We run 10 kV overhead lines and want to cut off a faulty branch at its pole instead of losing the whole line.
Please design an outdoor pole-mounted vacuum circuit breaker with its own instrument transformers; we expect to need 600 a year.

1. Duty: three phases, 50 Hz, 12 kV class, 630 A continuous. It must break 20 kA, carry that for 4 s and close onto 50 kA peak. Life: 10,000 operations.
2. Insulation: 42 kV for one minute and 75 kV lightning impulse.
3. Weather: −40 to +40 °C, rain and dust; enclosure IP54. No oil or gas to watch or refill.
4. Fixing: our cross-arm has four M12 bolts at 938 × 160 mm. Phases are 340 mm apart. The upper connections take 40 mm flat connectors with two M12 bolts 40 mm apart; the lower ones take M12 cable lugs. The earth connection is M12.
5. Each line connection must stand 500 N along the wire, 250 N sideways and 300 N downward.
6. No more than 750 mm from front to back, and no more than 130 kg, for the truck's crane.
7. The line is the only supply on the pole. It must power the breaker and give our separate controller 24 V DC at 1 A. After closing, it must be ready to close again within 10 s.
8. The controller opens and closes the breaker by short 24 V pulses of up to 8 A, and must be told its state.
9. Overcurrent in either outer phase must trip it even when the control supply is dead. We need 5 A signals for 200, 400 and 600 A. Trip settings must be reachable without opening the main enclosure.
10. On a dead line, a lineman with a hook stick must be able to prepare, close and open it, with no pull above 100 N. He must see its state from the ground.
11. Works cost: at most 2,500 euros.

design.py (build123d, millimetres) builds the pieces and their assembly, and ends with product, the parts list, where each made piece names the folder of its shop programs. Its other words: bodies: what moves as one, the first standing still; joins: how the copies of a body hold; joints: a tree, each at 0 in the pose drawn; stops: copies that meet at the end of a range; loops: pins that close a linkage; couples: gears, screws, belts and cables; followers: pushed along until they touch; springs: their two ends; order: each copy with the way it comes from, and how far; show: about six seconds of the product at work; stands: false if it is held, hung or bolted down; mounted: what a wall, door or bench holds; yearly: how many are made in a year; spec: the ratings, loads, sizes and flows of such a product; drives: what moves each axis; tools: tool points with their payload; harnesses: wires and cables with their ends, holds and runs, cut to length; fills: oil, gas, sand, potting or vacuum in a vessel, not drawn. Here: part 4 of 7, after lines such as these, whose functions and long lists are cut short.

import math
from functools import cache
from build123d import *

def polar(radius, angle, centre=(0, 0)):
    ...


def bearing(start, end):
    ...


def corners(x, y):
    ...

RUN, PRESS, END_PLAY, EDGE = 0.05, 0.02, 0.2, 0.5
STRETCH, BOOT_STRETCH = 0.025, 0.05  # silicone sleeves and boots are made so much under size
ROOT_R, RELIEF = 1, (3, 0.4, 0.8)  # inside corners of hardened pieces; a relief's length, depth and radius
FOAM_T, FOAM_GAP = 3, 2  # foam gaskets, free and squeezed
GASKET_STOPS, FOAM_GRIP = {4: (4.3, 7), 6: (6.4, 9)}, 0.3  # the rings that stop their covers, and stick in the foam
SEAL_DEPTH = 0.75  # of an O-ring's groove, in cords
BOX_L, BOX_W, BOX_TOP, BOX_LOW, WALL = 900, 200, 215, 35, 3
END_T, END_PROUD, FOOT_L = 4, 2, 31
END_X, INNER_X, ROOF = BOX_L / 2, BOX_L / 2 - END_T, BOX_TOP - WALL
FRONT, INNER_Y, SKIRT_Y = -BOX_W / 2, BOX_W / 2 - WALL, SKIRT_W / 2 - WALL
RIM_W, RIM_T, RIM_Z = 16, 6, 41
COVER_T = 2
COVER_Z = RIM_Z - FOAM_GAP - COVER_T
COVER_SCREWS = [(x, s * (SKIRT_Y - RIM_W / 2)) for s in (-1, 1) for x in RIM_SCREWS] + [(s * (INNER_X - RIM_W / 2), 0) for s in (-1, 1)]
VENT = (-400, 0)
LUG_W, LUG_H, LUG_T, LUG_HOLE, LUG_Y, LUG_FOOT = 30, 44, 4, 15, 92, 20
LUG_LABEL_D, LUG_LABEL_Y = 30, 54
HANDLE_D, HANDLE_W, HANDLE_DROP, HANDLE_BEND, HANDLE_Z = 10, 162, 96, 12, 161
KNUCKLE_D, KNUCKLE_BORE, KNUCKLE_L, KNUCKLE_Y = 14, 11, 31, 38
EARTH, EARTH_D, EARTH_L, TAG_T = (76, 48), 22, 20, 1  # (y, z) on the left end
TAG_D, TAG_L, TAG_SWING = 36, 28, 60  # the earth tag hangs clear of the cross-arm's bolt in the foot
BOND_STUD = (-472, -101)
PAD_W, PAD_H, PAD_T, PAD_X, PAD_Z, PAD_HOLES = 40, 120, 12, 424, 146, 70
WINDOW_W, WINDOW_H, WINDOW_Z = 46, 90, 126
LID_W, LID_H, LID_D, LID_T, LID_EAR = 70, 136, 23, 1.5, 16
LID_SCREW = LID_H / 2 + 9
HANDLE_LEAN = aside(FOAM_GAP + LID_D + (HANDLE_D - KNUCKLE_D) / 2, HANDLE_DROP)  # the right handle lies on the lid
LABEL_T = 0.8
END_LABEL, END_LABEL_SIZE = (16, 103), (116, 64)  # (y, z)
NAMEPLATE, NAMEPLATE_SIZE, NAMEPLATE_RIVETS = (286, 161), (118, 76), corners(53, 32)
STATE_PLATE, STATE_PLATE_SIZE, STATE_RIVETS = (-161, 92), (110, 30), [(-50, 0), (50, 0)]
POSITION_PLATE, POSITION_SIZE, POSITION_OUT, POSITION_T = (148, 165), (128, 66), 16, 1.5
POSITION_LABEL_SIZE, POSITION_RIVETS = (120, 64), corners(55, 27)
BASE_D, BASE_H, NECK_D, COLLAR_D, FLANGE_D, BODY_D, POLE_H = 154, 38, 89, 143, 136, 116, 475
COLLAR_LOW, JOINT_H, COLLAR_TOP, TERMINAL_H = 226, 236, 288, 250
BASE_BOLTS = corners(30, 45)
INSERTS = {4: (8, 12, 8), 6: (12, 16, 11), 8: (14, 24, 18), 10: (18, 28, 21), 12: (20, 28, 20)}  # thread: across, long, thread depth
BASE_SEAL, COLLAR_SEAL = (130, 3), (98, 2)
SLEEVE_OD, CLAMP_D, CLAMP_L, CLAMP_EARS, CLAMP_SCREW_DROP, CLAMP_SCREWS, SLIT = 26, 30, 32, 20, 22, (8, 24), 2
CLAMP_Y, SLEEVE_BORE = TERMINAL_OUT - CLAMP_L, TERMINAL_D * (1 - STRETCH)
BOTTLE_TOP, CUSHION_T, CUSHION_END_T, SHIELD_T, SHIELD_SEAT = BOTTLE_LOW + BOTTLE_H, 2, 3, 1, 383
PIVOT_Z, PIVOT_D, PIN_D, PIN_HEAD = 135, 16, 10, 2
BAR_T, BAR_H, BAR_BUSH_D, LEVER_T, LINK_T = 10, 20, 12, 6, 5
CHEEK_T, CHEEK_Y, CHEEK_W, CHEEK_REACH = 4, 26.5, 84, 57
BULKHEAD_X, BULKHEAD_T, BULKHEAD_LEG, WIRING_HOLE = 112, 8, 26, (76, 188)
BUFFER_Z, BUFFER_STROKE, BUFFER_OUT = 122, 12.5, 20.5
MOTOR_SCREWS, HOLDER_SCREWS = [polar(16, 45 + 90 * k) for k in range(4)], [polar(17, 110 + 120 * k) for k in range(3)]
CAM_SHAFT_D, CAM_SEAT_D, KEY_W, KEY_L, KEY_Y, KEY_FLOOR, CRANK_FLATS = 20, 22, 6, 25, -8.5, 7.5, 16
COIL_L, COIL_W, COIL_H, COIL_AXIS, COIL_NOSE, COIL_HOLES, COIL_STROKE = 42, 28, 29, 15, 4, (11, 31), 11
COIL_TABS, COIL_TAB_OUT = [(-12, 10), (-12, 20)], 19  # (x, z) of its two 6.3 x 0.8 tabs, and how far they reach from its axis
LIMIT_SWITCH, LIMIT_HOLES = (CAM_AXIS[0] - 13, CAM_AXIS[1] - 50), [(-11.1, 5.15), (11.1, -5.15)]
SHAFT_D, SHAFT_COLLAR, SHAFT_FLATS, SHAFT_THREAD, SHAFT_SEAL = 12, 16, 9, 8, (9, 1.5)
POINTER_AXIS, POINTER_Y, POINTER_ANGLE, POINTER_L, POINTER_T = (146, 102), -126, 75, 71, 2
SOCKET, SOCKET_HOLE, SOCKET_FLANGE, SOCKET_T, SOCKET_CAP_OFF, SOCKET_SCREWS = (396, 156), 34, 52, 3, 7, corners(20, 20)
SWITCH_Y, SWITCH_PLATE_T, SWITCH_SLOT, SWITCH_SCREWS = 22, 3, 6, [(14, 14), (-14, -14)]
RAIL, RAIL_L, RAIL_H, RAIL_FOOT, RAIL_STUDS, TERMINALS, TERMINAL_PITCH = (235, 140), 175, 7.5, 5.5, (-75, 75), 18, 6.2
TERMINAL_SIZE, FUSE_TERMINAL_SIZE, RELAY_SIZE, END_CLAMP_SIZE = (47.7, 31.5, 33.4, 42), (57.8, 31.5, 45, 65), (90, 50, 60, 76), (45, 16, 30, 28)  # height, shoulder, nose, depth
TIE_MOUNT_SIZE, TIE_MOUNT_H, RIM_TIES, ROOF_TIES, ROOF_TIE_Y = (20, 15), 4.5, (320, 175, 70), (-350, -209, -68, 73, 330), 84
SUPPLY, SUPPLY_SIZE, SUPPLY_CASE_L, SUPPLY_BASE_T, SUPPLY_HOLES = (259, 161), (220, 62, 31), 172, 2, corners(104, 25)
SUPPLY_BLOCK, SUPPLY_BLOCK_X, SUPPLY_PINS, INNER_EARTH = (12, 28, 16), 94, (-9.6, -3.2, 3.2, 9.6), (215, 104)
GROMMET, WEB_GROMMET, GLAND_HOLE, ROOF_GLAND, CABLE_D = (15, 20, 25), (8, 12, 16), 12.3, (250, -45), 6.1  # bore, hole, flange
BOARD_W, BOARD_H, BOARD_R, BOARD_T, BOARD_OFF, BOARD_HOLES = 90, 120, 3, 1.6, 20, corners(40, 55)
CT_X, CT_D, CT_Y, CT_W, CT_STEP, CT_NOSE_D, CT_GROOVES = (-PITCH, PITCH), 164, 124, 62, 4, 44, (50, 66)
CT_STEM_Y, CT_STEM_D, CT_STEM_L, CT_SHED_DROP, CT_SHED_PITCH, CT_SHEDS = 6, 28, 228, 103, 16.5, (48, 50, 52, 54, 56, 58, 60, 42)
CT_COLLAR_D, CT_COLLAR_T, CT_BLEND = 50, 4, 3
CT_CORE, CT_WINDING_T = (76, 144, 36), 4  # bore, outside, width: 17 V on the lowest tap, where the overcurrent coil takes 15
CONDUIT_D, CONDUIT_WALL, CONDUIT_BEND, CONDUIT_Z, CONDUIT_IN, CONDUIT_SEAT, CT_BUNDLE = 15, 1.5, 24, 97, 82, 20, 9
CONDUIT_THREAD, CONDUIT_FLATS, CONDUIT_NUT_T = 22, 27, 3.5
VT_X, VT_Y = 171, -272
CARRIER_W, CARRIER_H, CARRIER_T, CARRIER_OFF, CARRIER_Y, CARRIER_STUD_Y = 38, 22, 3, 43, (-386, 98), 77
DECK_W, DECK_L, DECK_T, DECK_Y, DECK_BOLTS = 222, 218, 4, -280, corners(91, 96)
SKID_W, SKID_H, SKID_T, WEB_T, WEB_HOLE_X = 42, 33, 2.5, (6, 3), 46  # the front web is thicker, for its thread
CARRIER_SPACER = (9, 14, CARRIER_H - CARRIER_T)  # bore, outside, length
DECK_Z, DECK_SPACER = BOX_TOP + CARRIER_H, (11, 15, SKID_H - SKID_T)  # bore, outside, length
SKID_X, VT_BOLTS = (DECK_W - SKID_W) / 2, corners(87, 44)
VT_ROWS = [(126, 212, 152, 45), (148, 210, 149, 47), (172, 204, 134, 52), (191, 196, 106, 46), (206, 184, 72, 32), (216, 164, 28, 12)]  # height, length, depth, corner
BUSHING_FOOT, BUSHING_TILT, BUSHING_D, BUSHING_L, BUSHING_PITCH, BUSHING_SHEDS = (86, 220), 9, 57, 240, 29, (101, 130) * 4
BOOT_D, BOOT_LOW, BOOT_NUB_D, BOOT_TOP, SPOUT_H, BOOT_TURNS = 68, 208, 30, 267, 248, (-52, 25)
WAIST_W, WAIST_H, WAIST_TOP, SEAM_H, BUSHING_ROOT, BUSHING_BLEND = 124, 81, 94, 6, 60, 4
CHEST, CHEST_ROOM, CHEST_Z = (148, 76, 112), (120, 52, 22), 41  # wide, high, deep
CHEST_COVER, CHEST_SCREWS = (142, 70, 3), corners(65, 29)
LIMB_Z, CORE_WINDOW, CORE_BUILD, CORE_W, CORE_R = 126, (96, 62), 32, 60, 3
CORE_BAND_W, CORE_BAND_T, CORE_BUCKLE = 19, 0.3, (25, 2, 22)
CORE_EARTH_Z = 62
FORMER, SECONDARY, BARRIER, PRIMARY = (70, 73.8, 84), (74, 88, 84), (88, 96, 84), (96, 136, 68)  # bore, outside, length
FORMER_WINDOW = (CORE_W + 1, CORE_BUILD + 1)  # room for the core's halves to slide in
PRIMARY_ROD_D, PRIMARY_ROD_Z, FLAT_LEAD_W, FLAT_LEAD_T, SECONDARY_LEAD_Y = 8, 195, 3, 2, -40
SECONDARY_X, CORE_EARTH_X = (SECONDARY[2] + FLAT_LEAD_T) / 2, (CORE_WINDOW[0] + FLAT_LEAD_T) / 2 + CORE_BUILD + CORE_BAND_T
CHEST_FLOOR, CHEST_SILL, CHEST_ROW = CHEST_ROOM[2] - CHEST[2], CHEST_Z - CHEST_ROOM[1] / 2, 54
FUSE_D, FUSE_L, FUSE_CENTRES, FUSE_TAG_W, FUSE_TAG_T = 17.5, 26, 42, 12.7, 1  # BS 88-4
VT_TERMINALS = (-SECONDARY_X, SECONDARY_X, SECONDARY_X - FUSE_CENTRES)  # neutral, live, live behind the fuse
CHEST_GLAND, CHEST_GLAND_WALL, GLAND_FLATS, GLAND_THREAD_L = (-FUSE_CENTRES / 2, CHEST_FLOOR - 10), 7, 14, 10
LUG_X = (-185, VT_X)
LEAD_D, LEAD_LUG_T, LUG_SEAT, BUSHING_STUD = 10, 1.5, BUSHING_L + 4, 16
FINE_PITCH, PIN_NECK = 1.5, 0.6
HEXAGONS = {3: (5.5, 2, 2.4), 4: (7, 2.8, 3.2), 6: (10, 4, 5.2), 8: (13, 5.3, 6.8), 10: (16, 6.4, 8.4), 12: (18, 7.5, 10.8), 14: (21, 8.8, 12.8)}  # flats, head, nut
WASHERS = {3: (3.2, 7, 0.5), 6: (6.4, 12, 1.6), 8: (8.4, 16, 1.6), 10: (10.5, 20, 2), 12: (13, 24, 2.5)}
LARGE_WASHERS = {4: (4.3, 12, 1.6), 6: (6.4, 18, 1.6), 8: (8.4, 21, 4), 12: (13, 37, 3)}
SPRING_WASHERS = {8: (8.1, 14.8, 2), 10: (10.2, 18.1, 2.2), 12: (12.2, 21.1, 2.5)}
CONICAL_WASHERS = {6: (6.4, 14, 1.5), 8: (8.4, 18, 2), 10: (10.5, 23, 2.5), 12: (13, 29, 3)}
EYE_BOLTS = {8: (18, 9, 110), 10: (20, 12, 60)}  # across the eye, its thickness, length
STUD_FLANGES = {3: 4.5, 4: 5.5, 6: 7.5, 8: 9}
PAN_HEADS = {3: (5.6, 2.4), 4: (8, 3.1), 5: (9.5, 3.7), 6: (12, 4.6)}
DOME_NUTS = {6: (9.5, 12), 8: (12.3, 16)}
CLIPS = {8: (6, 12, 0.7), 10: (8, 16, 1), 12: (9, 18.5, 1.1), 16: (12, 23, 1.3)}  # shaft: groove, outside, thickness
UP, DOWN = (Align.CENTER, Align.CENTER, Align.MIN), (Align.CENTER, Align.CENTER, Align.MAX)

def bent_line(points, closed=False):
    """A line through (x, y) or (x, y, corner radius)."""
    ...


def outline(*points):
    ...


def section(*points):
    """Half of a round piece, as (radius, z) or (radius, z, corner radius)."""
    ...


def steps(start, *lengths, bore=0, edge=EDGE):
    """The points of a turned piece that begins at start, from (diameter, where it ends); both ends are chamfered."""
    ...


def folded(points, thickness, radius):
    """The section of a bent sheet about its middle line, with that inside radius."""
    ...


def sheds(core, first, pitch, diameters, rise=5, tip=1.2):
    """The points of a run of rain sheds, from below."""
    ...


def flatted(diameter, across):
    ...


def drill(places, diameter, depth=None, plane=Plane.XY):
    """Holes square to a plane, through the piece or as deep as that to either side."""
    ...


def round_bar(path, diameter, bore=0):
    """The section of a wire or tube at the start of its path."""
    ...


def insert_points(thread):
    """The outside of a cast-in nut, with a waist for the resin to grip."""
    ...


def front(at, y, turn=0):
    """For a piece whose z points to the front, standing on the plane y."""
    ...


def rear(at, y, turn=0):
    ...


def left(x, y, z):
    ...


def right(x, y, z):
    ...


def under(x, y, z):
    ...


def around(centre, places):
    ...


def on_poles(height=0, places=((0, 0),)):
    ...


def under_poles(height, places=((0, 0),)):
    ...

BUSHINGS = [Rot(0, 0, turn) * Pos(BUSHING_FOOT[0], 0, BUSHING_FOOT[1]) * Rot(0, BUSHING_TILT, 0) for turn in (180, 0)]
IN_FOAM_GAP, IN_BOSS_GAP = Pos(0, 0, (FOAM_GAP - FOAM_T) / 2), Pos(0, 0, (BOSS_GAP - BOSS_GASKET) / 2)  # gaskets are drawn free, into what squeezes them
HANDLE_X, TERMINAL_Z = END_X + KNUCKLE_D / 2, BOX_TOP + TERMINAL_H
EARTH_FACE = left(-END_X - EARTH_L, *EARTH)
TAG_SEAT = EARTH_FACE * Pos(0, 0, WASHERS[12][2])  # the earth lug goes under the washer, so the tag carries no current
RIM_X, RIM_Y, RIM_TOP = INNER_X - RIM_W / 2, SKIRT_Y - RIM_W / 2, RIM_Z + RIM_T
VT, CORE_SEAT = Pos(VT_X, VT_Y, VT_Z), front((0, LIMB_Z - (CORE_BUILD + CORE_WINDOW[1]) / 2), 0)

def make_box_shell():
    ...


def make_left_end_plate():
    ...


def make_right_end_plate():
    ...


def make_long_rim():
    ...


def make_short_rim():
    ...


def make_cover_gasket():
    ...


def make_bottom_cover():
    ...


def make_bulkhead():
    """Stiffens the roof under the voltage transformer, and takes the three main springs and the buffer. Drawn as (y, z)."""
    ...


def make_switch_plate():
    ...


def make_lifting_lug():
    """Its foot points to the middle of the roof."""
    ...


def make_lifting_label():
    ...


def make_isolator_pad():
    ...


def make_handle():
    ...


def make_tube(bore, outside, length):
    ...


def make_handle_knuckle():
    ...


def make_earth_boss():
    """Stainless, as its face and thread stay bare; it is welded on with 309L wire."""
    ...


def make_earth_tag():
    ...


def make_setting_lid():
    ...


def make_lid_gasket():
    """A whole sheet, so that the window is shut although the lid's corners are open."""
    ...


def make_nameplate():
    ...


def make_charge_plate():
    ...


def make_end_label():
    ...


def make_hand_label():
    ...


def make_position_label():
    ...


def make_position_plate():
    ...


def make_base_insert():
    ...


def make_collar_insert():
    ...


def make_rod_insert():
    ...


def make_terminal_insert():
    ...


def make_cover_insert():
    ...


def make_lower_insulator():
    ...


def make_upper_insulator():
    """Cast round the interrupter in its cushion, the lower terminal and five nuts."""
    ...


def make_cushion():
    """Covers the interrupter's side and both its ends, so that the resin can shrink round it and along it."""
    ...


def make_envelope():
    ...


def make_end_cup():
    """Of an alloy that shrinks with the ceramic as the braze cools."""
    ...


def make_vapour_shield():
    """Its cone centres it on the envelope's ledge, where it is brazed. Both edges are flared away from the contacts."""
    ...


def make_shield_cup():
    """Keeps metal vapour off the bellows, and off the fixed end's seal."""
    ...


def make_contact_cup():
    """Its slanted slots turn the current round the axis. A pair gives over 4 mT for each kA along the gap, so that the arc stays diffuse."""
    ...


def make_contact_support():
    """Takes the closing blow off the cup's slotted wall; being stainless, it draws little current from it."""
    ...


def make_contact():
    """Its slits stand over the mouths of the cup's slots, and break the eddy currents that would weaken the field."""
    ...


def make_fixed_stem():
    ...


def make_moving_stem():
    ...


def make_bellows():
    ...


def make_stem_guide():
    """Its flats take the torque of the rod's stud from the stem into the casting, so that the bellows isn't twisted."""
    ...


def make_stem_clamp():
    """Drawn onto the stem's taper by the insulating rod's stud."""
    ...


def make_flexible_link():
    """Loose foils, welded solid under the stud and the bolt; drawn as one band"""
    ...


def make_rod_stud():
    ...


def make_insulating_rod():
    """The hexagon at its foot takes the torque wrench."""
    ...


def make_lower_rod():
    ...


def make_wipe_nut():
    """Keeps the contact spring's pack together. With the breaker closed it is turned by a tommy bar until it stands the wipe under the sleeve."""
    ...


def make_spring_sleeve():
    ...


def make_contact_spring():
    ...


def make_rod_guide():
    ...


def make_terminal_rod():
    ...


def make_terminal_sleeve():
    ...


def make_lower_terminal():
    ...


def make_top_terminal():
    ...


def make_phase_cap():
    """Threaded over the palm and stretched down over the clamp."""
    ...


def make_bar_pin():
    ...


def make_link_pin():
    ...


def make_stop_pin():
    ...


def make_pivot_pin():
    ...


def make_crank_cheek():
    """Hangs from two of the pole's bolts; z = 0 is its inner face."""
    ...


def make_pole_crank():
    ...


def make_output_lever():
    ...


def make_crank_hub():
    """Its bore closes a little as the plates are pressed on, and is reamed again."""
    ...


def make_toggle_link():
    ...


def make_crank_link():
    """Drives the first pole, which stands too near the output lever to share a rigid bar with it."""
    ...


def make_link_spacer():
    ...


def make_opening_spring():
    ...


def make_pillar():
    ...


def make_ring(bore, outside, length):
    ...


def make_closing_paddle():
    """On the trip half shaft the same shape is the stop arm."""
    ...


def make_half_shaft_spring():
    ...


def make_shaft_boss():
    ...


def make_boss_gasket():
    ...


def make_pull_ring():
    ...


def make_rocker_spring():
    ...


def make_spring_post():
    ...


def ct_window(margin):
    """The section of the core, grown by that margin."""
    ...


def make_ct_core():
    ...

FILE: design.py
def make_ct_winding():
    """Tapped at a third and two thirds: 200, 400 and 600 to 5 A."""
    with BuildPart() as winding:
        revolve(section(*ct_window(CT_WINDING_T)))
        revolve(section(*ct_window(0)), mode=Mode.SUBTRACT)
        drill([(0, 0)], 6, CT_WINDING_T + 1, Plane.XZ.offset(CT_CORE[1] / 2))  # where the taps leave
    return winding.part


def make_ct_body():
    rim, half, bore, nose, stem = CT_D / 2, CT_W / 2, SLEEVE_OD / 2 + 0.1, COLLAR_D / 2 - CT_Y, CT_STEM_D / 2
    grooves = [p for r in CT_GROOVES for p in ((r - 5, -half, 2), (r - 3, 5 - half, 2), (r + 3, 5 - half, 2), (r + 5, -half, 2))]
    seat, back = CT_COLLAR_D / 2 + EDGE, half + CT_STEP
    bead = [(seat + 4, back, 1), (seat + 3.5, back + CT_COLLAR_T, 1), (seat + EDGE, back + CT_COLLAR_T, 1), (seat, back)]  # round the collar
    lowest = -CT_SHED_DROP - CT_SHED_PITCH * (len(CT_SHEDS) - 1)
    with BuildPart() as body:
        revolve(outline((bore, nose), (CT_NOSE_D / 2, nose, 2), (CT_NOSE_D / 2 + 2, -half, 4), *grooves, (rim, -half, 4), (rim, half, 4), (rim - 8, half), (rim - 9, back, 1.5), *bead, (bore, back)), Axis.Y)
        revolve(
            Pos(0, CT_STEM_Y, 0) * section((0, -CT_STEM_L), (stem - 2, -CT_STEM_L, 2), *sheds(CT_STEM_D, lowest, CT_SHED_PITCH, CT_SHEDS[::-1]), (stem + 6, 6 - rim), (0, 6 - rim)),
            Axis((0, CT_STEM_Y, 0), (0, 0, 1)),
        )
        fillet(body.edges(Select.NEW), CT_BLEND)
        revolve(outline(*ct_window(CT_WINDING_T)), Axis.Y, mode=Mode.SUBTRACT)
        drill([(0, CT_STEM_Y)], CONDUIT_D + 0.2, CONDUIT_SEAT, Plane.XY.offset(-CT_STEM_L))
        drill([(0, CT_STEM_Y)], CONDUIT_D - 2 * CONDUIT_WALL, CT_STEM_L - CT_CORE[1] / 2, Plane.XY.offset(-CT_STEM_L))  # for the secondary leads
    return body.part


def make_ct_collar():
    with BuildPart() as collar:
        revolve(section(*steps(0, (CT_COLLAR_D, CT_COLLAR_T), (32, CLAMP_Y - CT_Y - CT_W / 2 - CT_STEP), bore=SLEEVE_OD + 0.2)))
    return collar.part


def conduit_path():
    top = BOX_TOP + TERMINAL_H - CT_STEM_L + CONDUIT_SEAT - CONDUIT_Z
    return Plane.YZ * bent_line([(0, top), (0, 0, CONDUIT_BEND), (CONDUIT_IN - CT_Y - CT_STEM_Y, 0)])


def make_ct_conduit():
    path = conduit_path()
    with BuildPart() as conduit:
        sweep(round_bar(path, CONDUIT_D, CONDUIT_D - 2 * CONDUIT_WALL), path)
    return conduit.part


# Voltage transformer


def channel(width, height, thickness):
    side, top = (width - thickness) / 2, height - thickness / 2
    return Plane.XZ * folded([(-side, 0), (-side, top), (side, top), (side, 0)], thickness, thickness)


def make_vt_carrier():
    with BuildPart() as carrier:
        extrude(Pos(0, CARRIER_Y[1], 0) * channel(CARRIER_W, CARRIER_H, CARRIER_T), CARRIER_Y[1] - CARRIER_Y[0])
        drill([(0, -CARRIER_STUD_Y), (0, CARRIER_STUD_Y)], 9)
    return carrier.part


def make_carrier_spacer():
    return make_tube(*CARRIER_SPACER)


def make_vt_deck():
    with BuildPart() as deck:
        with BuildSketch():
            RectangleRounded(DECK_W, DECK_L, 3)
        extrude(amount=DECK_T)
        drill(DECK_BOLTS, 11)
        drill([(0, 0)], 36)  # drains the base
    return deck.part


def make_vt_skid():
    """The right one; turned round it is the left, so it has holes for the transformer both ways."""
    with BuildPart() as skid:
        extrude(channel(SKID_W, SKID_H, SKID_T), DECK_L / 2, both=True)
        drill([(x - SKID_X, y) for x, y in DECK_BOLTS if x > 0], 11)
        drill([(x - SKID_X, side * (y + VT_Y - DECK_Y)) for x, y in VT_BOLTS if x > 0 for side in (-1, 1)], 11)
    return skid.part


def make_deck_spacer():
    return make_tube(*DECK_SPACER)


def make_base_web(hole, thickness):
    with BuildPart() as plate:
        Box(DECK_W - 2 * SKID_W, SKID_H - 2 * SKID_T, thickness, align=UP)
        drill([(WEB_HOLE_X, 0)], hole)
    return plate.part


def make_vt_web():
    return make_base_web(6, WEB_T[0])  # M6, for the earth screw


def make_vt_rear_web():
    return make_base_web(WEB_GROMMET[1], WEB_T[1])


def core_ring(inner=0, outer=CORE_BUILD):
    """What lies between those distances from the core's window."""
    with BuildSketch() as ring:
        for build, mode in ((outer, Mode.ADD), (inner, Mode.SUBTRACT)):
            RectangleRounded(CORE_WINDOW[0] + 2 * build, CORE_WINDOW[1] + 2 * build, CORE_R + build, mode=mode)
    return ring.sketch


def make_vt_core_half():
    with BuildPart() as core:
        extrude(core_ring(), CORE_W / 2, both=True)
        split(bisect_by=Plane.YZ)
    return core.part


def make_vt_core_band():
    """Draws the core's halves together; its buckle lies under the lower yoke."""
    with BuildPart() as band:
        extrude(core_ring(CORE_BUILD, CORE_BUILD + CORE_BAND_T), CORE_BAND_W / 2, both=True)
        with Locations((0, -CORE_WINDOW[1] / 2 - CORE_BUILD)):
            Box(*CORE_BUCKLE, align=(Align.CENTER, Align.MAX, Align.CENTER))
    return band.part


def padded_core():
    """The outside of the banded core and its cushion."""
    with BuildPart() as padded:
        extrude(core_ring(-CUSHION_T, CORE_BUILD + CORE_BAND_T + CUSHION_T), CORE_W / 2 + CUSHION_T, both=True)
        fillet(padded.edges().filter_by(Plane.XY), CORE_R)
        with Locations((0, -CORE_WINDOW[1] / 2 - CORE_BUILD)):
            Box(CORE_BUCKLE[0] + 2 * CUSHION_T, CORE_BUCKLE[1] + CUSHION_T, CORE_BUCKLE[2] + 2 * CUSHION_T, align=(Align.CENTER, Align.MAX, Align.CENTER))
        fillet(padded.edges().group_by(Axis.Y)[0], ROOT_R)
    return padded.part


def make_vt_core_cushion():
    """Covers the core wherever the former doesn't, so that the resin shrinks on nothing hard or sharp"""
    with BuildPart() as cushion:
        add(padded_core())
        Box(FORMER[2], CORE_WINDOW[1] + CORE_BUILD, FORMER[1], align=(Align.CENTER, Align.MIN, Align.CENTER), mode=Mode.SUBTRACT)
        extrude(core_ring(), CORE_W / 2, both=True, mode=Mode.SUBTRACT)
        add([make_vt_core_band(), CORE_SEAT.inverse() * Pos(CORE_EARTH_X, 0, 0) * make_vt_earth_lead()], mode=Mode.SUBTRACT)
    return cushion.part


def make_vt_former():
    with BuildPart() as former:
        Cylinder(FORMER[1] / 2, FORMER[2], align=UP)
        Box(*FORMER_WINDOW, FORMER[2], align=UP, mode=Mode.SUBTRACT)
    return former.part


def make_vt_secondary():
    return make_tube(*SECONDARY)


def make_vt_barrier():
    return make_tube(*BARRIER)


def make_vt_primary():
    """Wound in two halves that meet at the bore, so that both its ends lie in the outer layer."""
    return make_tube(*PRIMARY)


def primary_rod_path():
    lean = 90 - BUSHING_TILT
    knee = polar((PRIMARY_ROD_Z - BUSHING_FOOT[1]) / math.sin(math.radians(lean)), lean, BUSHING_FOOT)
    return Plane.XZ * bent_line([(PRIMARY[2] / 2, PRIMARY_ROD_Z), (*knee, 16), polar(BUSHING_L + BUSHING_STUD, lean, BUSHING_FOOT)])


def make_vt_primary_rod():
    path = primary_rod_path()
    with BuildPart() as rod:
        sweep(round_bar(path, PRIMARY_ROD_D), path)  # M8 at its top
    return rod.part


def secondary_lead_path():
    return Plane.YZ * bent_line([(SECONDARY_LEAD_Y, LIMB_Z + 10), (SECONDARY_LEAD_Y, CHEST_ROW, 8), (CHEST_FLOOR + INSERTS[6][1], CHEST_ROW)])


def earth_lead_path():
    nut = VT_BOLTS[-1][1]
    return Plane.YZ * bent_line([(nut, INSERTS[10][1]), (nut, CORE_EARTH_Z, 8), (-CORE_BAND_W / 2, CORE_EARTH_Z)])


def make_flat_lead(path):
    with BuildPart() as lead:
        with BuildSketch(Plane(path @ 0)):
            Rectangle(FLAT_LEAD_T, FLAT_LEAD_W)
        sweep(path=path)
    return lead.part


def make_vt_secondary_lead():
    """Soldered to the winding's end and to the back of its terminal."""
    return make_flat_lead(secondary_lead_path())


def make_vt_earth_lead():
    """Earths the core once, from its band to a nut of the base."""
    return make_flat_lead(earth_lead_path())


def bushing_head(tight=0):
    return [(BUSHING_D / 2 - tight, BUSHING_L - 14), (12.5, BUSHING_L)]


def make_vt_body():
    height, length, depth, corner = VT_ROWS[0]
    bushing = section((0, -BUSHING_ROOT), (12, -BUSHING_ROOT), (BUSHING_D / 2, -26, 40), *sheds(BUSHING_D, 0, BUSHING_PITCH, BUSHING_SHEDS, rise=4, tip=1), *bushing_head(), (0, BUSHING_L))
    waist = Plane.YZ * outline((WAIST_W / 2, 0), (depth, 0), (depth / 2 + 2, WAIST_TOP + 2), (WAIST_W / 2, WAIST_H, 4))
    with BuildPart() as body:
        with BuildSketch():
            RectangleRounded(length, depth, corner)
        extrude(amount=height)
        for z, *size in VT_ROWS:
            with BuildSketch(Plane.XY.offset(z)):
                RectangleRounded(*size)
        loft()
        with Locations(*BUSHINGS):
            add(Solid.revolve(bushing, 360, Axis.Z))
        fillet(body.edges(Select.NEW), BUSHING_BLEND)
        with BuildSketch(Plane.XY.offset(height - 1)):
            RectangleRounded(length + 1, depth + 1, corner + 0.5)
        extrude(amount=-SEAM_H)  # the mould's seam
        for turn in (0, 180):  # it narrows under the coils
            extrude(Rot(0, 0, turn) * waist, length / 2, both=True, mode=Mode.SUBTRACT)
        with BuildSketch(Plane.XZ):
            with Locations((0, CHEST_Z)):
                RectangleRounded(*CHEST[:2], 4)
        extrude(amount=CHEST[2])  # the secondary terminal box
        with BuildSketch(Plane.XZ.offset(CHEST[2])):
            with Locations((0, CHEST_Z)):
                RectangleRounded(*CHEST_ROOM[:2], 8)
        extrude(amount=-CHEST_ROOM[2], mode=Mode.SUBTRACT)
        drill([CHEST_GLAND], GLAND_HOLE, CHEST_Z)  # gland hole M12
        with BuildSketch():
            with Locations(CHEST_GLAND):
                RegularPolygon(GLAND_FLATS / 2 + 0.2, 6, major_radius=False)
        extrude(amount=CHEST_SILL - CHEST_GLAND_WALL, mode=Mode.SUBTRACT)  # holds the gland's body, and leaves its dome nut free for a spanner
        for _, outside, long in (SECONDARY, BARRIER, PRIMARY):
            drill([(0, LIMB_Z)], outside, long / 2, Plane.YZ)
        add([CORE_SEAT * padded_core(), Pos(CORE_EARTH_X, 0, 0) * make_vt_earth_lead()], mode=Mode.SUBTRACT)
        with Locations(Rot(0, 0, 0), Rot(0, 0, 180)):
            add(make_vt_primary_rod(), mode=Mode.SUBTRACT)
        with Locations((-SECONDARY_X, 0), (SECONDARY_X, 0)):
            add(make_vt_secondary_lead(), mode=Mode.SUBTRACT)
        for thread, places in VT_INSERTS.items():
            with Locations(*places):
                add(Solid.revolve(section(*insert_points(thread)), 360, Axis.Z), mode=Mode.SUBTRACT)
    return body.part


VT_INSERTS = {
    10: [Pos(x, y, 0) for x, y in VT_BOLTS],
    6: [rear((x, CHEST_ROW), CHEST_FLOOR) for x in VT_TERMINALS],
    4: [rear(at, -CHEST[2]) for at in around((0, CHEST_Z), CHEST_SCREWS)],
}


def make_vt_boot():
    nub, tight = BOOT_NUB_D / 2, BOOT_STRETCH * BUSHING_D / 2
    with BuildPart() as boot:
        revolve(section((0, BOOT_LOW), (BOOT_D / 2, BOOT_LOW, 1), (BOOT_D / 2, BUSHING_L - 10, 4), (nub, BUSHING_L + 3, 4), (nub, BOOT_TOP, 6), (0, BOOT_TOP)))
        with Locations(right(0, 0, SPOUT_H)):
            Cone(9, 7, 30, align=UP)  # spout for the lead
            Cylinder(LEAD_D / 2 + 0.5, 30, align=UP, mode=Mode.SUBTRACT)
        revolve(section((0, BOOT_LOW), (BUSHING_D / 2 + 1.5, BOOT_LOW), (BUSHING_D / 2 - tight, BOOT_LOW + 2), *bushing_head(tight), (12.5, BOOT_TOP - 3, 3), (0, BOOT_TOP - 3)), mode=Mode.SUBTRACT)
    return boot.part


def make_vt_terminal_cover():
    with BuildPart() as cover:
        with BuildSketch():
            RectangleRounded(*CHEST_COVER[:2], 3)
        extrude(amount=CHEST_COVER[2])
        drill(CHEST_SCREWS, 4.5)
    return cover.part


def make_vt_cover_gasket():
    with BuildPart() as gasket:
        with BuildSketch():
            RectangleRounded(*CHEST_COVER[:2], 3)
            RectangleRounded(*CHEST_ROOM[:2], 8, mode=Mode.SUBTRACT)
        extrude(amount=FOAM_T)
        drill(CHEST_SCREWS, GASKET_STOPS[4][1] - FOAM_GRIP)
    return gasket.part


# Bought parts


def hexagon_blank(thread, height):
    flats = HEXAGONS[thread][0]
    corner, cut = flats / math.sqrt(3) + 0.01, 0.06 * flats
    with BuildPart() as blank:
        with BuildSketch():
            RegularPolygon(flats / 2, 6, major_radius=False)
        extrude(amount=height)
        revolve(section((0, 0), (0.49 * flats, 0), (corner, cut), (corner, height - cut), (0.49 * flats, height), (0, height)), mode=Mode.INTERSECT)
    return blank.part


def shank(thread, length):
    return section((0, -length), (0.4 * thread, -length), (thread / 2, 0.1 * thread - length), (thread / 2, 0), (0, 0))


@cache
def make_hexagon_bolt(thread, length):
    with BuildPart() as bolt:
        add(hexagon_blank(thread, HEXAGONS[thread][1]))
        revolve(shank(thread, length))
    return bolt.part


@cache
def make_cap_screw(thread, length):
    with BuildPart() as screw:
        revolve(section((0, 0), ((1.5 * thread + 1) / 2, 0), ((1.5 * thread + 1) / 2, thread, 0.4), (0, thread)))
        revolve(shank(thread, length))
        with BuildSketch(Plane.XY.offset(thread)):
            RegularPolygon((thread - 1) / 2, 6, major_radius=False)
        extrude(amount=-0.55 * thread, mode=Mode.SUBTRACT)
    return screw.part


@cache
def make_pan_screw(thread, length):
    across, height = PAN_HEADS[thread]
    with BuildPart() as screw:
        revolve(section((0, 0), (across / 2, 0), (across / 2, height, 0.55 * height), (0, height)))
        revolve(shank(thread, length))
        with Locations(Pos(0, 0, height), Location((0, 0, height), 90)):
            Box(thread, 0.2 * thread, height, mode=Mode.SUBTRACT)
    return screw.part


def make_set_screw(thread, length):
    with BuildPart() as screw:
        revolve(shank(thread, length))
        with BuildSketch():
            RegularPolygon(thread / 4, 6, major_radius=False)
        extrude(amount=-thread / 2, mode=Mode.SUBTRACT)
    return screw.part


@cache
def make_nut(thread, thin=False):
    with BuildPart() as nut:
        add(hexagon_blank(thread, thread / 2 if thin else HEXAGONS[thread][2]))
        drill([(0, 0)], thread)
    return nut.part


@cache
def make_dome_nut(thread):
    across, height = DOME_NUTS[thread]
    with BuildPart() as nut:
        add(hexagon_blank(thread, 0.8 * thread))
        revolve(section((0, 1), (across / 2, 1), (across / 2, height, across / 2 - 0.25), (0, height)))
        drill([(0, 0)], thread, 1.2 * thread)
    return nut.part


@cache
def make_washer(thread, large=False):
    return make_tube(*(LARGE_WASHERS if large else WASHERS)[thread])


@cache
def make_spring_washer(thread):
    """Drawn pressed flat."""
    _, outside, thickness = SPRING_WASHERS[thread]
    with BuildPart() as washer:
        add(make_tube(*SPRING_WASHERS[thread]))
        Box(outside, 0.5, thickness, align=(Align.MIN, Align.CENTER, Align.MIN), mode=Mode.SUBTRACT)
    return washer.part


@cache
def make_conical_washer(thread):
    """Drawn pressed flat."""
    return make_tube(*CONICAL_WASHERS[thread])


@cache
def make_clip(shaft):
    """An E-clip, open toward +y."""
    groove, outside, thickness = CLIPS[shaft]
    with BuildPart() as clip:
        add(make_tube(groove, outside, thickness))
        Box(0.85 * groove, outside, thickness, align=(Align.CENTER, Align.MIN, Align.MIN), mode=Mode.SUBTRACT)
    return clip.part


def make_circlip():
    with BuildPart() as ring:
        add(make_tube(19, 23, 1.2))
        Box(15, 3.5, 1.2, align=(Align.MIN, Align.CENTER, Align.MIN), mode=Mode.SUBTRACT)
    return ring.part


@cache
def make_grooved_pin(diameter, length, start=0, neck=None):
    """Three grooves swell it over a third of its length."""
    end = start + length / 3
    with BuildPart() as pin:
        revolve(section(*steps(0, (diameter, length), edge=0.3)))
        revolve(section((0, start + 0.3), (diameter / 2, start + 0.3), (diameter / 2 + 2 * PRESS, start + 1), (diameter / 2 + 2 * PRESS, end - 1), (diameter / 2, end), (0, end)))
        with Locations((0, 0, start)):
            with PolarLocations(diameter / 2, 3):
                Box(0.1 * diameter, 0.1 * diameter, end - start, rotation=(0, 0, 45), align=UP, mode=Mode.SUBTRACT)
        if neck:
            revolve(section(*steps(neck - 0.2 * diameter, (2 * diameter, neck + 0.2 * diameter), bore=PIN_NECK * diameter, edge=0)), mode=Mode.SUBTRACT)
    return pin.part


@cache
def make_spring_pin(diameter, length):
    with BuildPart() as pin:
        revolve(section(*steps(-length, (diameter, 0), bore=0.6 * diameter, edge=0.4)))
        Box(0.12 * diameter, diameter, length, align=(Align.CENTER, Align.MAX, Align.MAX), mode=Mode.SUBTRACT)
    return pin.part


@cache
def make_rivet(diameter, grip):
    head, high = 0.87 * diameter, 0.6 * diameter
    with BuildPart() as rivet:
        revolve(section((0, -grip - high), (head, -grip - high, 0.95 * high), (head, -grip), (diameter / 2, -grip), (diameter / 2, 0), (head, 0), (head, high, 0.95 * high), (0, high)))
    return rivet.part


@cache
def make_weld_pin(diameter, length):
    with BuildPart() as pin:
        revolve(section(*steps(0, (STUD_FLANGES[diameter], 1), (diameter, length), edge=0)))
        chamfer(pin.edges().group_by(Axis.Z)[-1], EDGE)
    return pin.part


@cache
def make_weld_stud(thread, length):
    with BuildPart() as stud:
        revolve(section(*steps(0, (STUD_FLANGES[thread], 1), (0.9 * thread, 2), (thread, length), edge=0)))
        chamfer(stud.edges().group_by(Axis.Z)[-1], 0.1 * thread)
    return stud.part


@cache
def make_o_ring(bore, cord):
    with BuildPart() as ring:
        Torus((bore + cord) / 2, cord / 2)
    return ring.part


def make_key():
    with BuildPart() as key:
        with BuildSketch():
            SlotOverall(KEY_L, KEY_W)
        extrude(amount=KEY_W)
    return key.part


@cache
def make_flanged_bush(bore, outside, length, flange, thickness):
    with BuildPart() as bush:
        revolve(section(*steps(thickness - length, (outside, 0), (flange, thickness), bore=bore, edge=0.3)))
    return bush.part


@cache
def make_eye_bolt(thread):
    """Its eye lies on the origin, square to y."""
    across, thickness, length = EYE_BOLTS[thread]
    with BuildPart() as bolt:
        revolve(outline(*steps(-thickness / 2, (across, thickness / 2), edge=1)), Axis.Y)
        revolve(shank(thread, length))
        drill([(0, 0)], thread, plane=Plane.XZ)
    return bolt.part


def eye_bolt_place(hook, post, y, thread, spring):
    """For an eye bolt that points from a spring's hook to the bulkhead. The hook bears on the mouth of the eye."""
    way, side = (right, 1) if hook[0] > BULKHEAD_X else (left, -1)
    inside, lean = spring[1] / 2 - spring[0], abs(polar((spring[1] - spring[0]) / 2, bearing(hook, post))[1])
    bow = inside - math.sqrt(inside**2 - (EYE_BOLTS[thread][1] / 2 + lean) ** 2)
    return way(hook[0] - side * ((thread - spring[0]) / 2 - bow), y, hook[1])


def make_standoff():
    with BuildPart() as standoff:
        with BuildSketch():
            RegularPolygon(2.75, 6, major_radius=False, rotation=30)
        extrude(amount=BOARD_OFF)
        drill([(0, 0)], 3)
    return standoff.part


@cache
def make_grommet(sizes, panel):
    bore, hole, flange = sizes
    with BuildPart() as grommet:
        revolve(section(*steps(-panel - 2, (hole + 2, -panel), (hole, 0), (flange, 2), bore=bore, edge=0.7)))
    return grommet.part


def make_conduit_bush():
    with BuildPart() as bush:
        revolve(section(*steps(-8, (CONDUIT_D - 2 * CONDUIT_WALL + RUN, 0), (CONDUIT_D + 1, 2), bore=CT_BUNDLE)))
    return bush.part


def make_gland():
    with BuildPart() as gland:
        revolve(section((0, -GLAND_THREAD_L), (5.3, -GLAND_THREAD_L), (6, 0.7 - GLAND_THREAD_L), (6, 6), (6.7, 6), (6.7, 19, 2.8), (0, 19)))
        for low, height in ((0, 4.6), (5.6, 6.5)):  # the hexagons of body and dome nut
            with BuildSketch(Plane.XY.offset(low)):
                RegularPolygon(GLAND_FLATS / 2, 6, major_radius=False)
            extrude(amount=height)
        drill([(0, 0)], CABLE_D + 0.1)
    return gland.part


def make_lock_nut(thread, flats, height):
    with BuildPart() as nut:
        with BuildSketch():
            RegularPolygon(flats / 2, 6, major_radius=False)
        extrude(amount=height)
        drill([(0, 0)], thread)
    return nut.part


def make_conduit_gland():
    """Its brass olive grips the conduit, and so earths it to the box."""
    with BuildPart() as gland:
        revolve(section(*steps(-WALL - CONDUIT_NUT_T - 1.5, (CONDUIT_THREAD, 14), bore=CONDUIT_D)))
        for low, height in ((0, 4.5), (6, 7)):  # the hexagons of body and union nut
            add(Pos(0, 0, low) * make_lock_nut(CONDUIT_D, CONDUIT_FLATS, height))
    return gland.part


def make_fuse():
    """Its tags lie on z = 0."""
    with BuildPart() as fuse:
        with BuildSketch():
            RectangleRounded(FUSE_CENTRES + FUSE_TAG_W, FUSE_TAG_W, 3)
        extrude(amount=FUSE_TAG_T)
        with Locations(right(0, 0, (FUSE_D + FUSE_TAG_T) / 2)):
            add(Solid.revolve(section(*steps(-FUSE_L / 2, (FUSE_D, -FUSE_L / 4), (FUSE_D - 1.5, FUSE_L / 4), (FUSE_D, FUSE_L / 2))), 360, Axis.Z))
        Box(FUSE_L / 2, FUSE_TAG_W, FUSE_TAG_T, align=UP, mode=Mode.SUBTRACT)
        drill([(-FUSE_CENTRES / 2, 0), (FUSE_CENTRES / 2, 0)], 6.4)
    return fuse.part


def make_power_supply():
    """The mains terminals are at -x, the output's at +x."""
    (length, width, height), blocks = SUPPLY_SIZE, [(side * SUPPLY_BLOCK_X, 0) for side in (-1, 1)]
    with BuildPart() as supply:
        with BuildSketch():
            RectangleRounded(length, width, 2)
        extrude(amount=SUPPLY_BASE_T)
        extrude(Plane.YZ * outline((-width / 2, 0), (width / 2, 0), (width / 2, height, 2), (-width / 2, height, 2)), SUPPLY_CASE_L / 2, both=True)
        with Locations(*blocks):
            Box(*SUPPLY_BLOCK, align=UP)
        drill([(x, y) for x, _ in blocks for y in SUPPLY_PINS], 4, 8, Plane.XY.offset(SUPPLY_BLOCK[2]))
        drill(SUPPLY_HOLES, 4.5)
    return supply.part


def make_vent():
    with BuildPart() as vent:
        add(hexagon_blank(12, 6))
        revolve(shank(12, 10))
        drill([(0, 0)], 6, 12, Plane.XY.offset(-10))
    return vent.part


def make_motor_gearbox():
    with BuildPart() as gearbox:
        revolve(section(*steps(-50, (42, 0), (25, 2.5), edge=0.4)))
        drill(MOTOR_SCREWS, 4, 8)
        drill([(0, 0)], 8.2, 8)
    return gearbox.part

def make_motor():
    with BuildPart() as motor:
        revolve(section(*steps(-119, (13.4, -117), (41.8, -50), edge=0)))
        with Locations((-13.8, 0, -119.5), (13.8, 0, -119.5)):
            Box(0.5, 4.8, 7)  # tabs
    return motor.part


def make_motor_shaft():
    with BuildPart() as shaft:
        revolve(section(*steps(-8, (8, 22), edge=0.4)))
        with Locations((7, 0, 14)):
            Box(8, 8, 16, mode=Mode.SUBTRACT)
    return shaft.part


def make_release_coil(side):
    """Its base lies on z = 0, its face on x = 0, and it pushes toward +x. Its tabs point to that side along y."""
    with BuildPart() as coil:
        Box(COIL_L, COIL_W, COIL_H, align=(Align.MAX, Align.CENTER, Align.MIN))
        with Locations((-2, 0, 3)):
            Box(COIL_L - 4, COIL_W, COIL_H, align=(Align.MAX, Align.CENTER, Align.MIN), mode=Mode.SUBTRACT)
        with Locations(left(0, 0, COIL_AXIS)):
            Cylinder(11.5, COIL_L, align=UP)
            Cylinder(2.1, COIL_L, align=UP, mode=Mode.SUBTRACT)
        with Locations(*[(x, side * (COIL_TAB_OUT - 5), z) for x, z in COIL_TABS]):
            Box(6.3, 10, 0.8)
        drill([(0, COIL_AXIS)], 10.2, COIL_L - 10, Plane.YZ.offset(-COIL_L))
        drill([(-back, 0) for back in COIL_HOLES], 4, 5)
    return coil.part


def make_release_plunger():
    with BuildPart() as plunger:
        revolve(Plane((0, 0, COIL_AXIS), x_dir=(0, -1, 0)) * outline(*steps(-COIL_L - COIL_STROKE - 1, (10, -10 - COIL_STROKE), (4, 0), (8, COIL_NOSE))), Axis((0, 0, COIL_AXIS), (1, 0, 0)))
    return plunger.part


def make_buffer():
    with BuildPart() as body:
        revolve(section(*steps(-69, (11, -63.4), (14, -3), (11, 0))))
        drill([(0, 0)], 5, BUFFER_STROKE + 9.6)
    return body.part


def make_buffer_rod():
    with BuildPart() as rod:
        revolve(section(*steps(-9.6, (4.8, BUFFER_OUT - 5), (10, BUFFER_OUT))))
    return rod.part


LIMIT_T, LIMIT_HINGE = 10.3, (-11.5, 8.2)


def make_limit_switch():
    with BuildPart() as body:
        with BuildSketch():
            RectangleRounded(27.8, 15.9, 1)
        extrude(amount=LIMIT_T)
        with Locations((*LIMIT_HINGE, 1.2), (*LIMIT_HINGE, LIMIT_T - 1.2)):
            Box(3, 2.4, 2.4)  # ears for the lever's pin
        drill([LIMIT_HINGE], 1.5, LIMIT_T / 2 - 1, Plane.XY.offset(LIMIT_T / 2))
        drill(LIMIT_HOLES, 3.1)
        drill([(6.3, LIMIT_T / 2)], 4, 6, Plane.XZ.offset(-8))
        with Locations((-9, -11.5, LIMIT_T / 2)):
            Box(0.5, 9, 4.8)  # common
        with Locations((17.4, 4.5, LIMIT_T / 2), (17.4, -1.5, LIMIT_T / 2)):
            Box(9, 0.5, 4.8)  # normally closed, normally open
    return body.part


def make_limit_switch_lever():
    with BuildPart() as lever:
        with Locations(Location((*LIMIT_HINGE, LIMIT_T / 2), 6.9)):
            Cylinder(0.7, LIMIT_T - 2.2)
            with Locations((12.5, 0.65, 0)):
                Box(25, 0.5, 4.4)
            with Locations((25, 2.1, -1.95), (25, 2.1, 1.95)):
                Box(3, 3.4, 0.5)
            with Locations((25, 3.6, 0)):
                Cylinder(2.4, 3.2)
                Cylinder(0.8, 5)
        with Locations(front((6.3, LIMIT_T / 2), 10.85)):
            Cylinder(1.5, 4, align=UP)  # plunger
    return lever.part


def make_auxiliary_switch():
    with BuildPart() as switch:
        with BuildSketch():
            RectangleRounded(40, 40, 5)
        extrude(amount=44)
        with Locations(*[(x, y, z) for x, y in corners(10, 21) for z in (14, 32)]):
            Box(9, 6, 12)  # terminals
        with Locations((0, 0, 1)):
            Cylinder(8.1, 41, align=UP, mode=Mode.SUBTRACT)
        drill([(0, 0)], 13, 2)
        drill([(x, -z) for x, z in SWITCH_SCREWS], 4, 9)
    return switch.part


def make_auxiliary_rotor():
    with BuildPart() as rotor:
        revolve(section(*steps(1.1, (16, 41.9))))
        extrude(flatted(SHAFT_D, SWITCH_SLOT + RUN), 12, mode=Mode.SUBTRACT)
    return rotor.part


def make_socket():
    with BuildPart() as socket:
        with BuildSketch():
            RectangleRounded(SOCKET_FLANGE, SOCKET_FLANGE, 5)
        extrude(amount=SOCKET_T)
        revolve(section(*steps(-16, (SOCKET_HOLE - 0.5, SOCKET_T), (39, 24))))
        drill([(0, 0)], 33, 14, Plane.XY.offset(24))
        with Locations(*[(*polar(radius, 360 * k / count), 10) for radius, count in ((4.5, 4), (11.5, 10)) for k in range(count)]):
            Cylinder(0.75, 10, align=UP)
        drill(SOCKET_SCREWS, 4.5)
    return socket.part


def make_socket_cap():
    with BuildPart() as cap:
        revolve(section((19.5, 0), (22.5, 0), (22.5, 28, 3), (0, 28), (0, 17), (19.5, 17)))
        with PolarLocations(23, 18):
            Cylinder(1.2, 20, align=UP, mode=Mode.SUBTRACT)
    return cap.part


def make_tie_mount():
    """The wires run along x."""
    with BuildPart() as mount:
        Box(*TIE_MOUNT_SIZE, 1.5, align=UP)
        Box(9, 6, TIE_MOUNT_H, align=UP)
        with Locations((0, 0, 1.5)):
            Box(5, 6, 1.8, align=UP, mode=Mode.SUBTRACT)
    return mount.part


def make_rail():
    """DIN rail 35 x 7.5."""
    half = [(13, 0.5), (13, RAIL_H - 0.5), (17.5, RAIL_H - 0.5)]
    with BuildPart() as rail:
        extrude(Plane.YZ * folded([(-y, z) for y, z in half[::-1]] + half, 1, 0.8), RAIL_L / 2, both=True)
        with BuildSketch():
            with GridLocations(25, 0, RAIL_L // 25, 1):
                SlotOverall(15, 6.2)
        extrude(amount=1, mode=Mode.SUBTRACT)
    return rail.part


def make_rail_device(height, shoulder, nose, depth, width=TERMINAL_PITCH):
    """A terminal, relay or end clamp; its depths count from the face of the rail."""
    with BuildPart() as device:
        Box(width, height, RAIL_FOOT + shoulder, align=UP)
        Box(width, nose, RAIL_FOOT + depth, align=UP)
        with Locations((0, 0, RAIL_FOOT)):
            Box(width, 32, RAIL_FOOT, align=DOWN, mode=Mode.SUBTRACT)
            Box(width, 35.2, 1.2, align=DOWN, mode=Mode.SUBTRACT)
        with Locations(*[(0, side * height / 2, RAIL_FOOT + 0.55 * shoulder) for side in (-1, 1)]):
            Box(TERMINAL_PITCH / 2, 16, 8, mode=Mode.SUBTRACT)
    return device.part


if __name__ == "__main__":
    long_rim, short_rim, lifting_lug, lifting_label, isolator_pad = make_long_rim(), make_short_rim(), make_lifting_lug(), make_lifting_label(), make_isolator_pad()
    handle, knuckle, hand_label, pull_ring, shaft_boss, boss_gasket = make_handle(), make_handle_knuckle(), make_hand_label(), make_pull_ring(), make_shaft_boss(), make_boss_gasket()
    lower_insulator, upper_insulator, cushion, phase_cap = make_lower_insulator(), make_upper_insulator(), make_cushion(), make_phase_cap()
    base_insert, collar_insert, rod_insert = make_base_insert(), make_collar_insert(), make_rod_insert()
    envelope, end_cup, vapour_shield, shield_cup, bellows = make_envelope(), make_end_cup(), make_vapour_shield(), make_shield_cup(), make_bellows()
    contact, contact_cup, fixed_stem, moving_stem, stem_guide = make_contact(), make_contact_cup(), make_fixed_stem(), make_moving_stem(), make_stem_guide()
    stem_clamp, flexible_link, rod_stud, insulating_rod = make_stem_clamp(), make_flexible_link(), make_rod_stud(), make_insulating_rod()
    lower_rod, spring_sleeve, contact_spring, rod_guide = make_lower_rod(), make_spring_sleeve(), make_contact_spring(), make_rod_guide()
    terminal_rod, terminal_sleeve, lower_terminal, top_terminal = make_terminal_rod(), make_terminal_sleeve(), make_lower_terminal(), make_top_terminal()
    crank_cheek, pole_crank, output_lever, crank_hub, toggle_link = make_crank_cheek(), make_pole_crank(), make_output_lever(), make_crank_hub(), make_toggle_link()
    pivot_pin, bar_pin, link_pin, stop_pin, link_spacer = make_pivot_pin(), make_bar_pin(), make_link_pin(), make_stop_pin(), make_link_spacer()
    pillar, half_shaft_spring, crank_link, opening_spring = make_pillar(), make_half_shaft_spring(), make_crank_link(), make_opening_spring()
    wipe_nut, spring_post, rocker_spring, conduit_gland, fuse_terminal = make_wipe_nut(), make_spring_post(), make_rocker_spring(), make_conduit_gland(), make_rail_device(*FUSE_TERMINAL_SIZE)
    ct_body, ct_core, ct_winding, ct_collar, ct_conduit = make_ct_body(), make_ct_core(), make_ct_winding(), make_ct_collar(), make_ct_conduit()
    vt_carrier, carrier_spacer, vt_skid, vt_core_half, vt_boot = make_vt_carrier(), make_carrier_spacer(), make_vt_skid(), make_vt_core_half(), make_vt_boot()
    vt_primary_rod, vt_secondary_lead, terminal_insert, cover_insert = make_vt_primary_rod(), make_vt_secondary_lead(), make_terminal_insert(), make_cover_insert()
    closing_paddle, release_coil, overcurrent_coil, release_plunger, rail_terminal = make_closing_paddle(), make_release_coil(-1), make_release_coil(1), make_release_plunger(), make_rail_device(*TERMINAL_SIZE)
    standoff, tie_mount, deck_spacer, bar_bush = make_standoff(), make_tie_mount(), make_deck_spacer(), make_ring(PIN_D, BAR_BUSH_D, BAR_T)
    contact_support, conduit_bush, gland, gland_nut, end_clamp = make_contact_support(), make_conduit_bush(), make_gland(), make_lock_nut(12, 15, 2.8), make_rail_device(*END_CLAMP_SIZE)

    assembly = Compound(children=[
        Location((0, 0, 0)) * make_box_shell(),  # Box shell-1
        Location((-END_X, 0, 0), (0, 0, 180)) * make_left_end_plate(),  # Left end plate-1
        Location((END_X, 0, 0)) * make_right_end_plate(),  # Right end plate-1
        *[Pos(0, side * RIM_Y, RIM_Z) * long_rim for side in (-1, 1)],  # Long rim
        *[Pos(side * RIM_X, 0, RIM_Z) * short_rim for side in (-1, 1)],  # Short rim
        right(BULKHEAD_X, 0, 0) * make_bulkhead(),  # Bulkhead-1
        front(POINTER_AXIS, SWITCH_Y) * make_switch_plate(),  # Switch plate-1
        *[Location((x, side * LUG_Y, BOX_TOP), 90 + 90 * side) * lifting_lug for x in LUG_X for side in (-1, 1)],  # Lifting lug
        *[Pos(LUG_X[0], side * LUG_LABEL_Y, BOX_TOP) * lifting_label for side in (-1, 1)],  # Lifting label
        *[rear((side * PAD_X, PAD_Z), -FRONT) * isolator_pad for side in (-1, 1)],  # Isolator pad
        front(POSITION_PLATE, FRONT) * make_position_plate(),  # Position plate-1
        front(POSITION_PLATE, FRONT - POSITION_OUT) * make_position_label(),  # Position label-1
        *[front(at, FRONT - POSITION_OUT - LABEL_T) * make_rivet(2, POSITION_T + LABEL_T) for at in around(POSITION_PLATE, POSITION_RIVETS)],  # Position rivet
        *[rear((side * HANDLE_X, HANDLE_Z), y) * knuckle for side in (-1, 1) for y in (-KNUCKLE_Y - KNUCKLE_L, KNUCKLE_Y)],  # Handle knuckle
        left(-HANDLE_X, 0, HANDLE_Z) * handle,  # Handle-1
        right(HANDLE_X, 0, HANDLE_Z) * Rot(-HANDLE_LEAN, 0, 0) * handle,  # Handle-2
        left(-END_X, *EARTH) * make_earth_boss(),  # Earth boss-1
        EARTH_FACE * make_washer(12),  # Earth washer-1
        TAG_SEAT * Rot(0, 0, TAG_SWING) * make_earth_tag(),  # Earth tag-1
        TAG_SEAT * Pos(0, 0, TAG_T) * make_spring_washer(12),  # Earth lock washer-1
        TAG_SEAT * Pos(0, 0, TAG_T + SPRING_WASHERS[12][2]) * make_hexagon_bolt(12, 25),  # Earth bolt-1
        Pos(*BOND_STUD, END_T) * make_weld_stud(6, 20),  # Bond stud-1
        Pos(*BOND_STUD, END_T + 1) * make_washer(6),  # Bond washer-1
        Pos(*BOND_STUD, END_T + 1 + WASHERS[6][2]) * make_nut(6),  # Bond nut-1
        left(-END_X, *END_LABEL) * make_end_label(),  # End label-1
        front(NAMEPLATE, FRONT) * make_nameplate(),  # Nameplate-1
        front(STATE_PLATE, FRONT) * make_charge_plate(),  # Charge plate-1
        *[front(at, FRONT - LABEL_T) * make_rivet(3, WALL + LABEL_T) for at in around(NAMEPLATE, NAMEPLATE_RIVETS) + around(STATE_PLATE, STATE_RIVETS)],  # Plate rivet
        Pos(0, 0, RIM_Z - FOAM_GAP) * IN_FOAM_GAP * make_cover_gasket(),  # Cover gasket-1
        *[Pos(x, y, RIM_Z - FOAM_GAP) * make_tube(*GASKET_STOPS[6], FOAM_GAP) for x, y in COVER_SCREWS],  # Cover stop
        Pos(0, 0, COVER_Z) * make_bottom_cover(),  # Bottom cover-1
        *[under(x, y, COVER_Z) * make_hexagon_bolt(6, 10) for x, y in COVER_SCREWS],  # Cover screw
        under(*VENT, COVER_Z) * make_vent(),  # Breather-1
        Pos(*VENT, COVER_Z + COVER_T) * make_nut(12, thin=True),  # Breather nut-1
        right(END_X, 0, WINDOW_Z) * IN_FOAM_GAP * make_lid_gasket(),  # Lid gasket-1
        *[right(END_X, 0, WINDOW_Z + side * LID_SCREW) * make_tube(*GASKET_STOPS[4], FOAM_GAP) for side in (-1, 1)],  # Lid stop
        right(END_X + FOAM_GAP, 0, WINDOW_Z) * make_setting_lid(),  # Setting lid-1
        *[right(END_X + FOAM_GAP + LID_T, 0, WINDOW_Z + side * LID_SCREW) * make_pan_screw(4, 8) for side in (-1, 1)],  # Lid screw

        *[place * lower_insulator for place in on_poles()],  # Lower insulator
        *[place * upper_insulator for place in on_poles()],  # Upper insulator
        *[place * base_insert for place in on_poles(0, BASE_BOLTS) + [VT * at for at in VT_INSERTS[10]]],  # Base insert
        *[place * make_spring_washer(10) for place in under_poles(-WALL - CHEEK_T, BASE_BOLTS)],  # Base washer
        *[place * make_hexagon_bolt(10, 25) for place in under_poles(-WALL - CHEEK_T - SPRING_WASHERS[10][2], BASE_BOLTS)],  # Base bolt
        *[place * make_o_ring(*BASE_SEAL) for place in on_poles(SEAL_DEPTH * BASE_SEAL[1] / 2)],  # Base seal
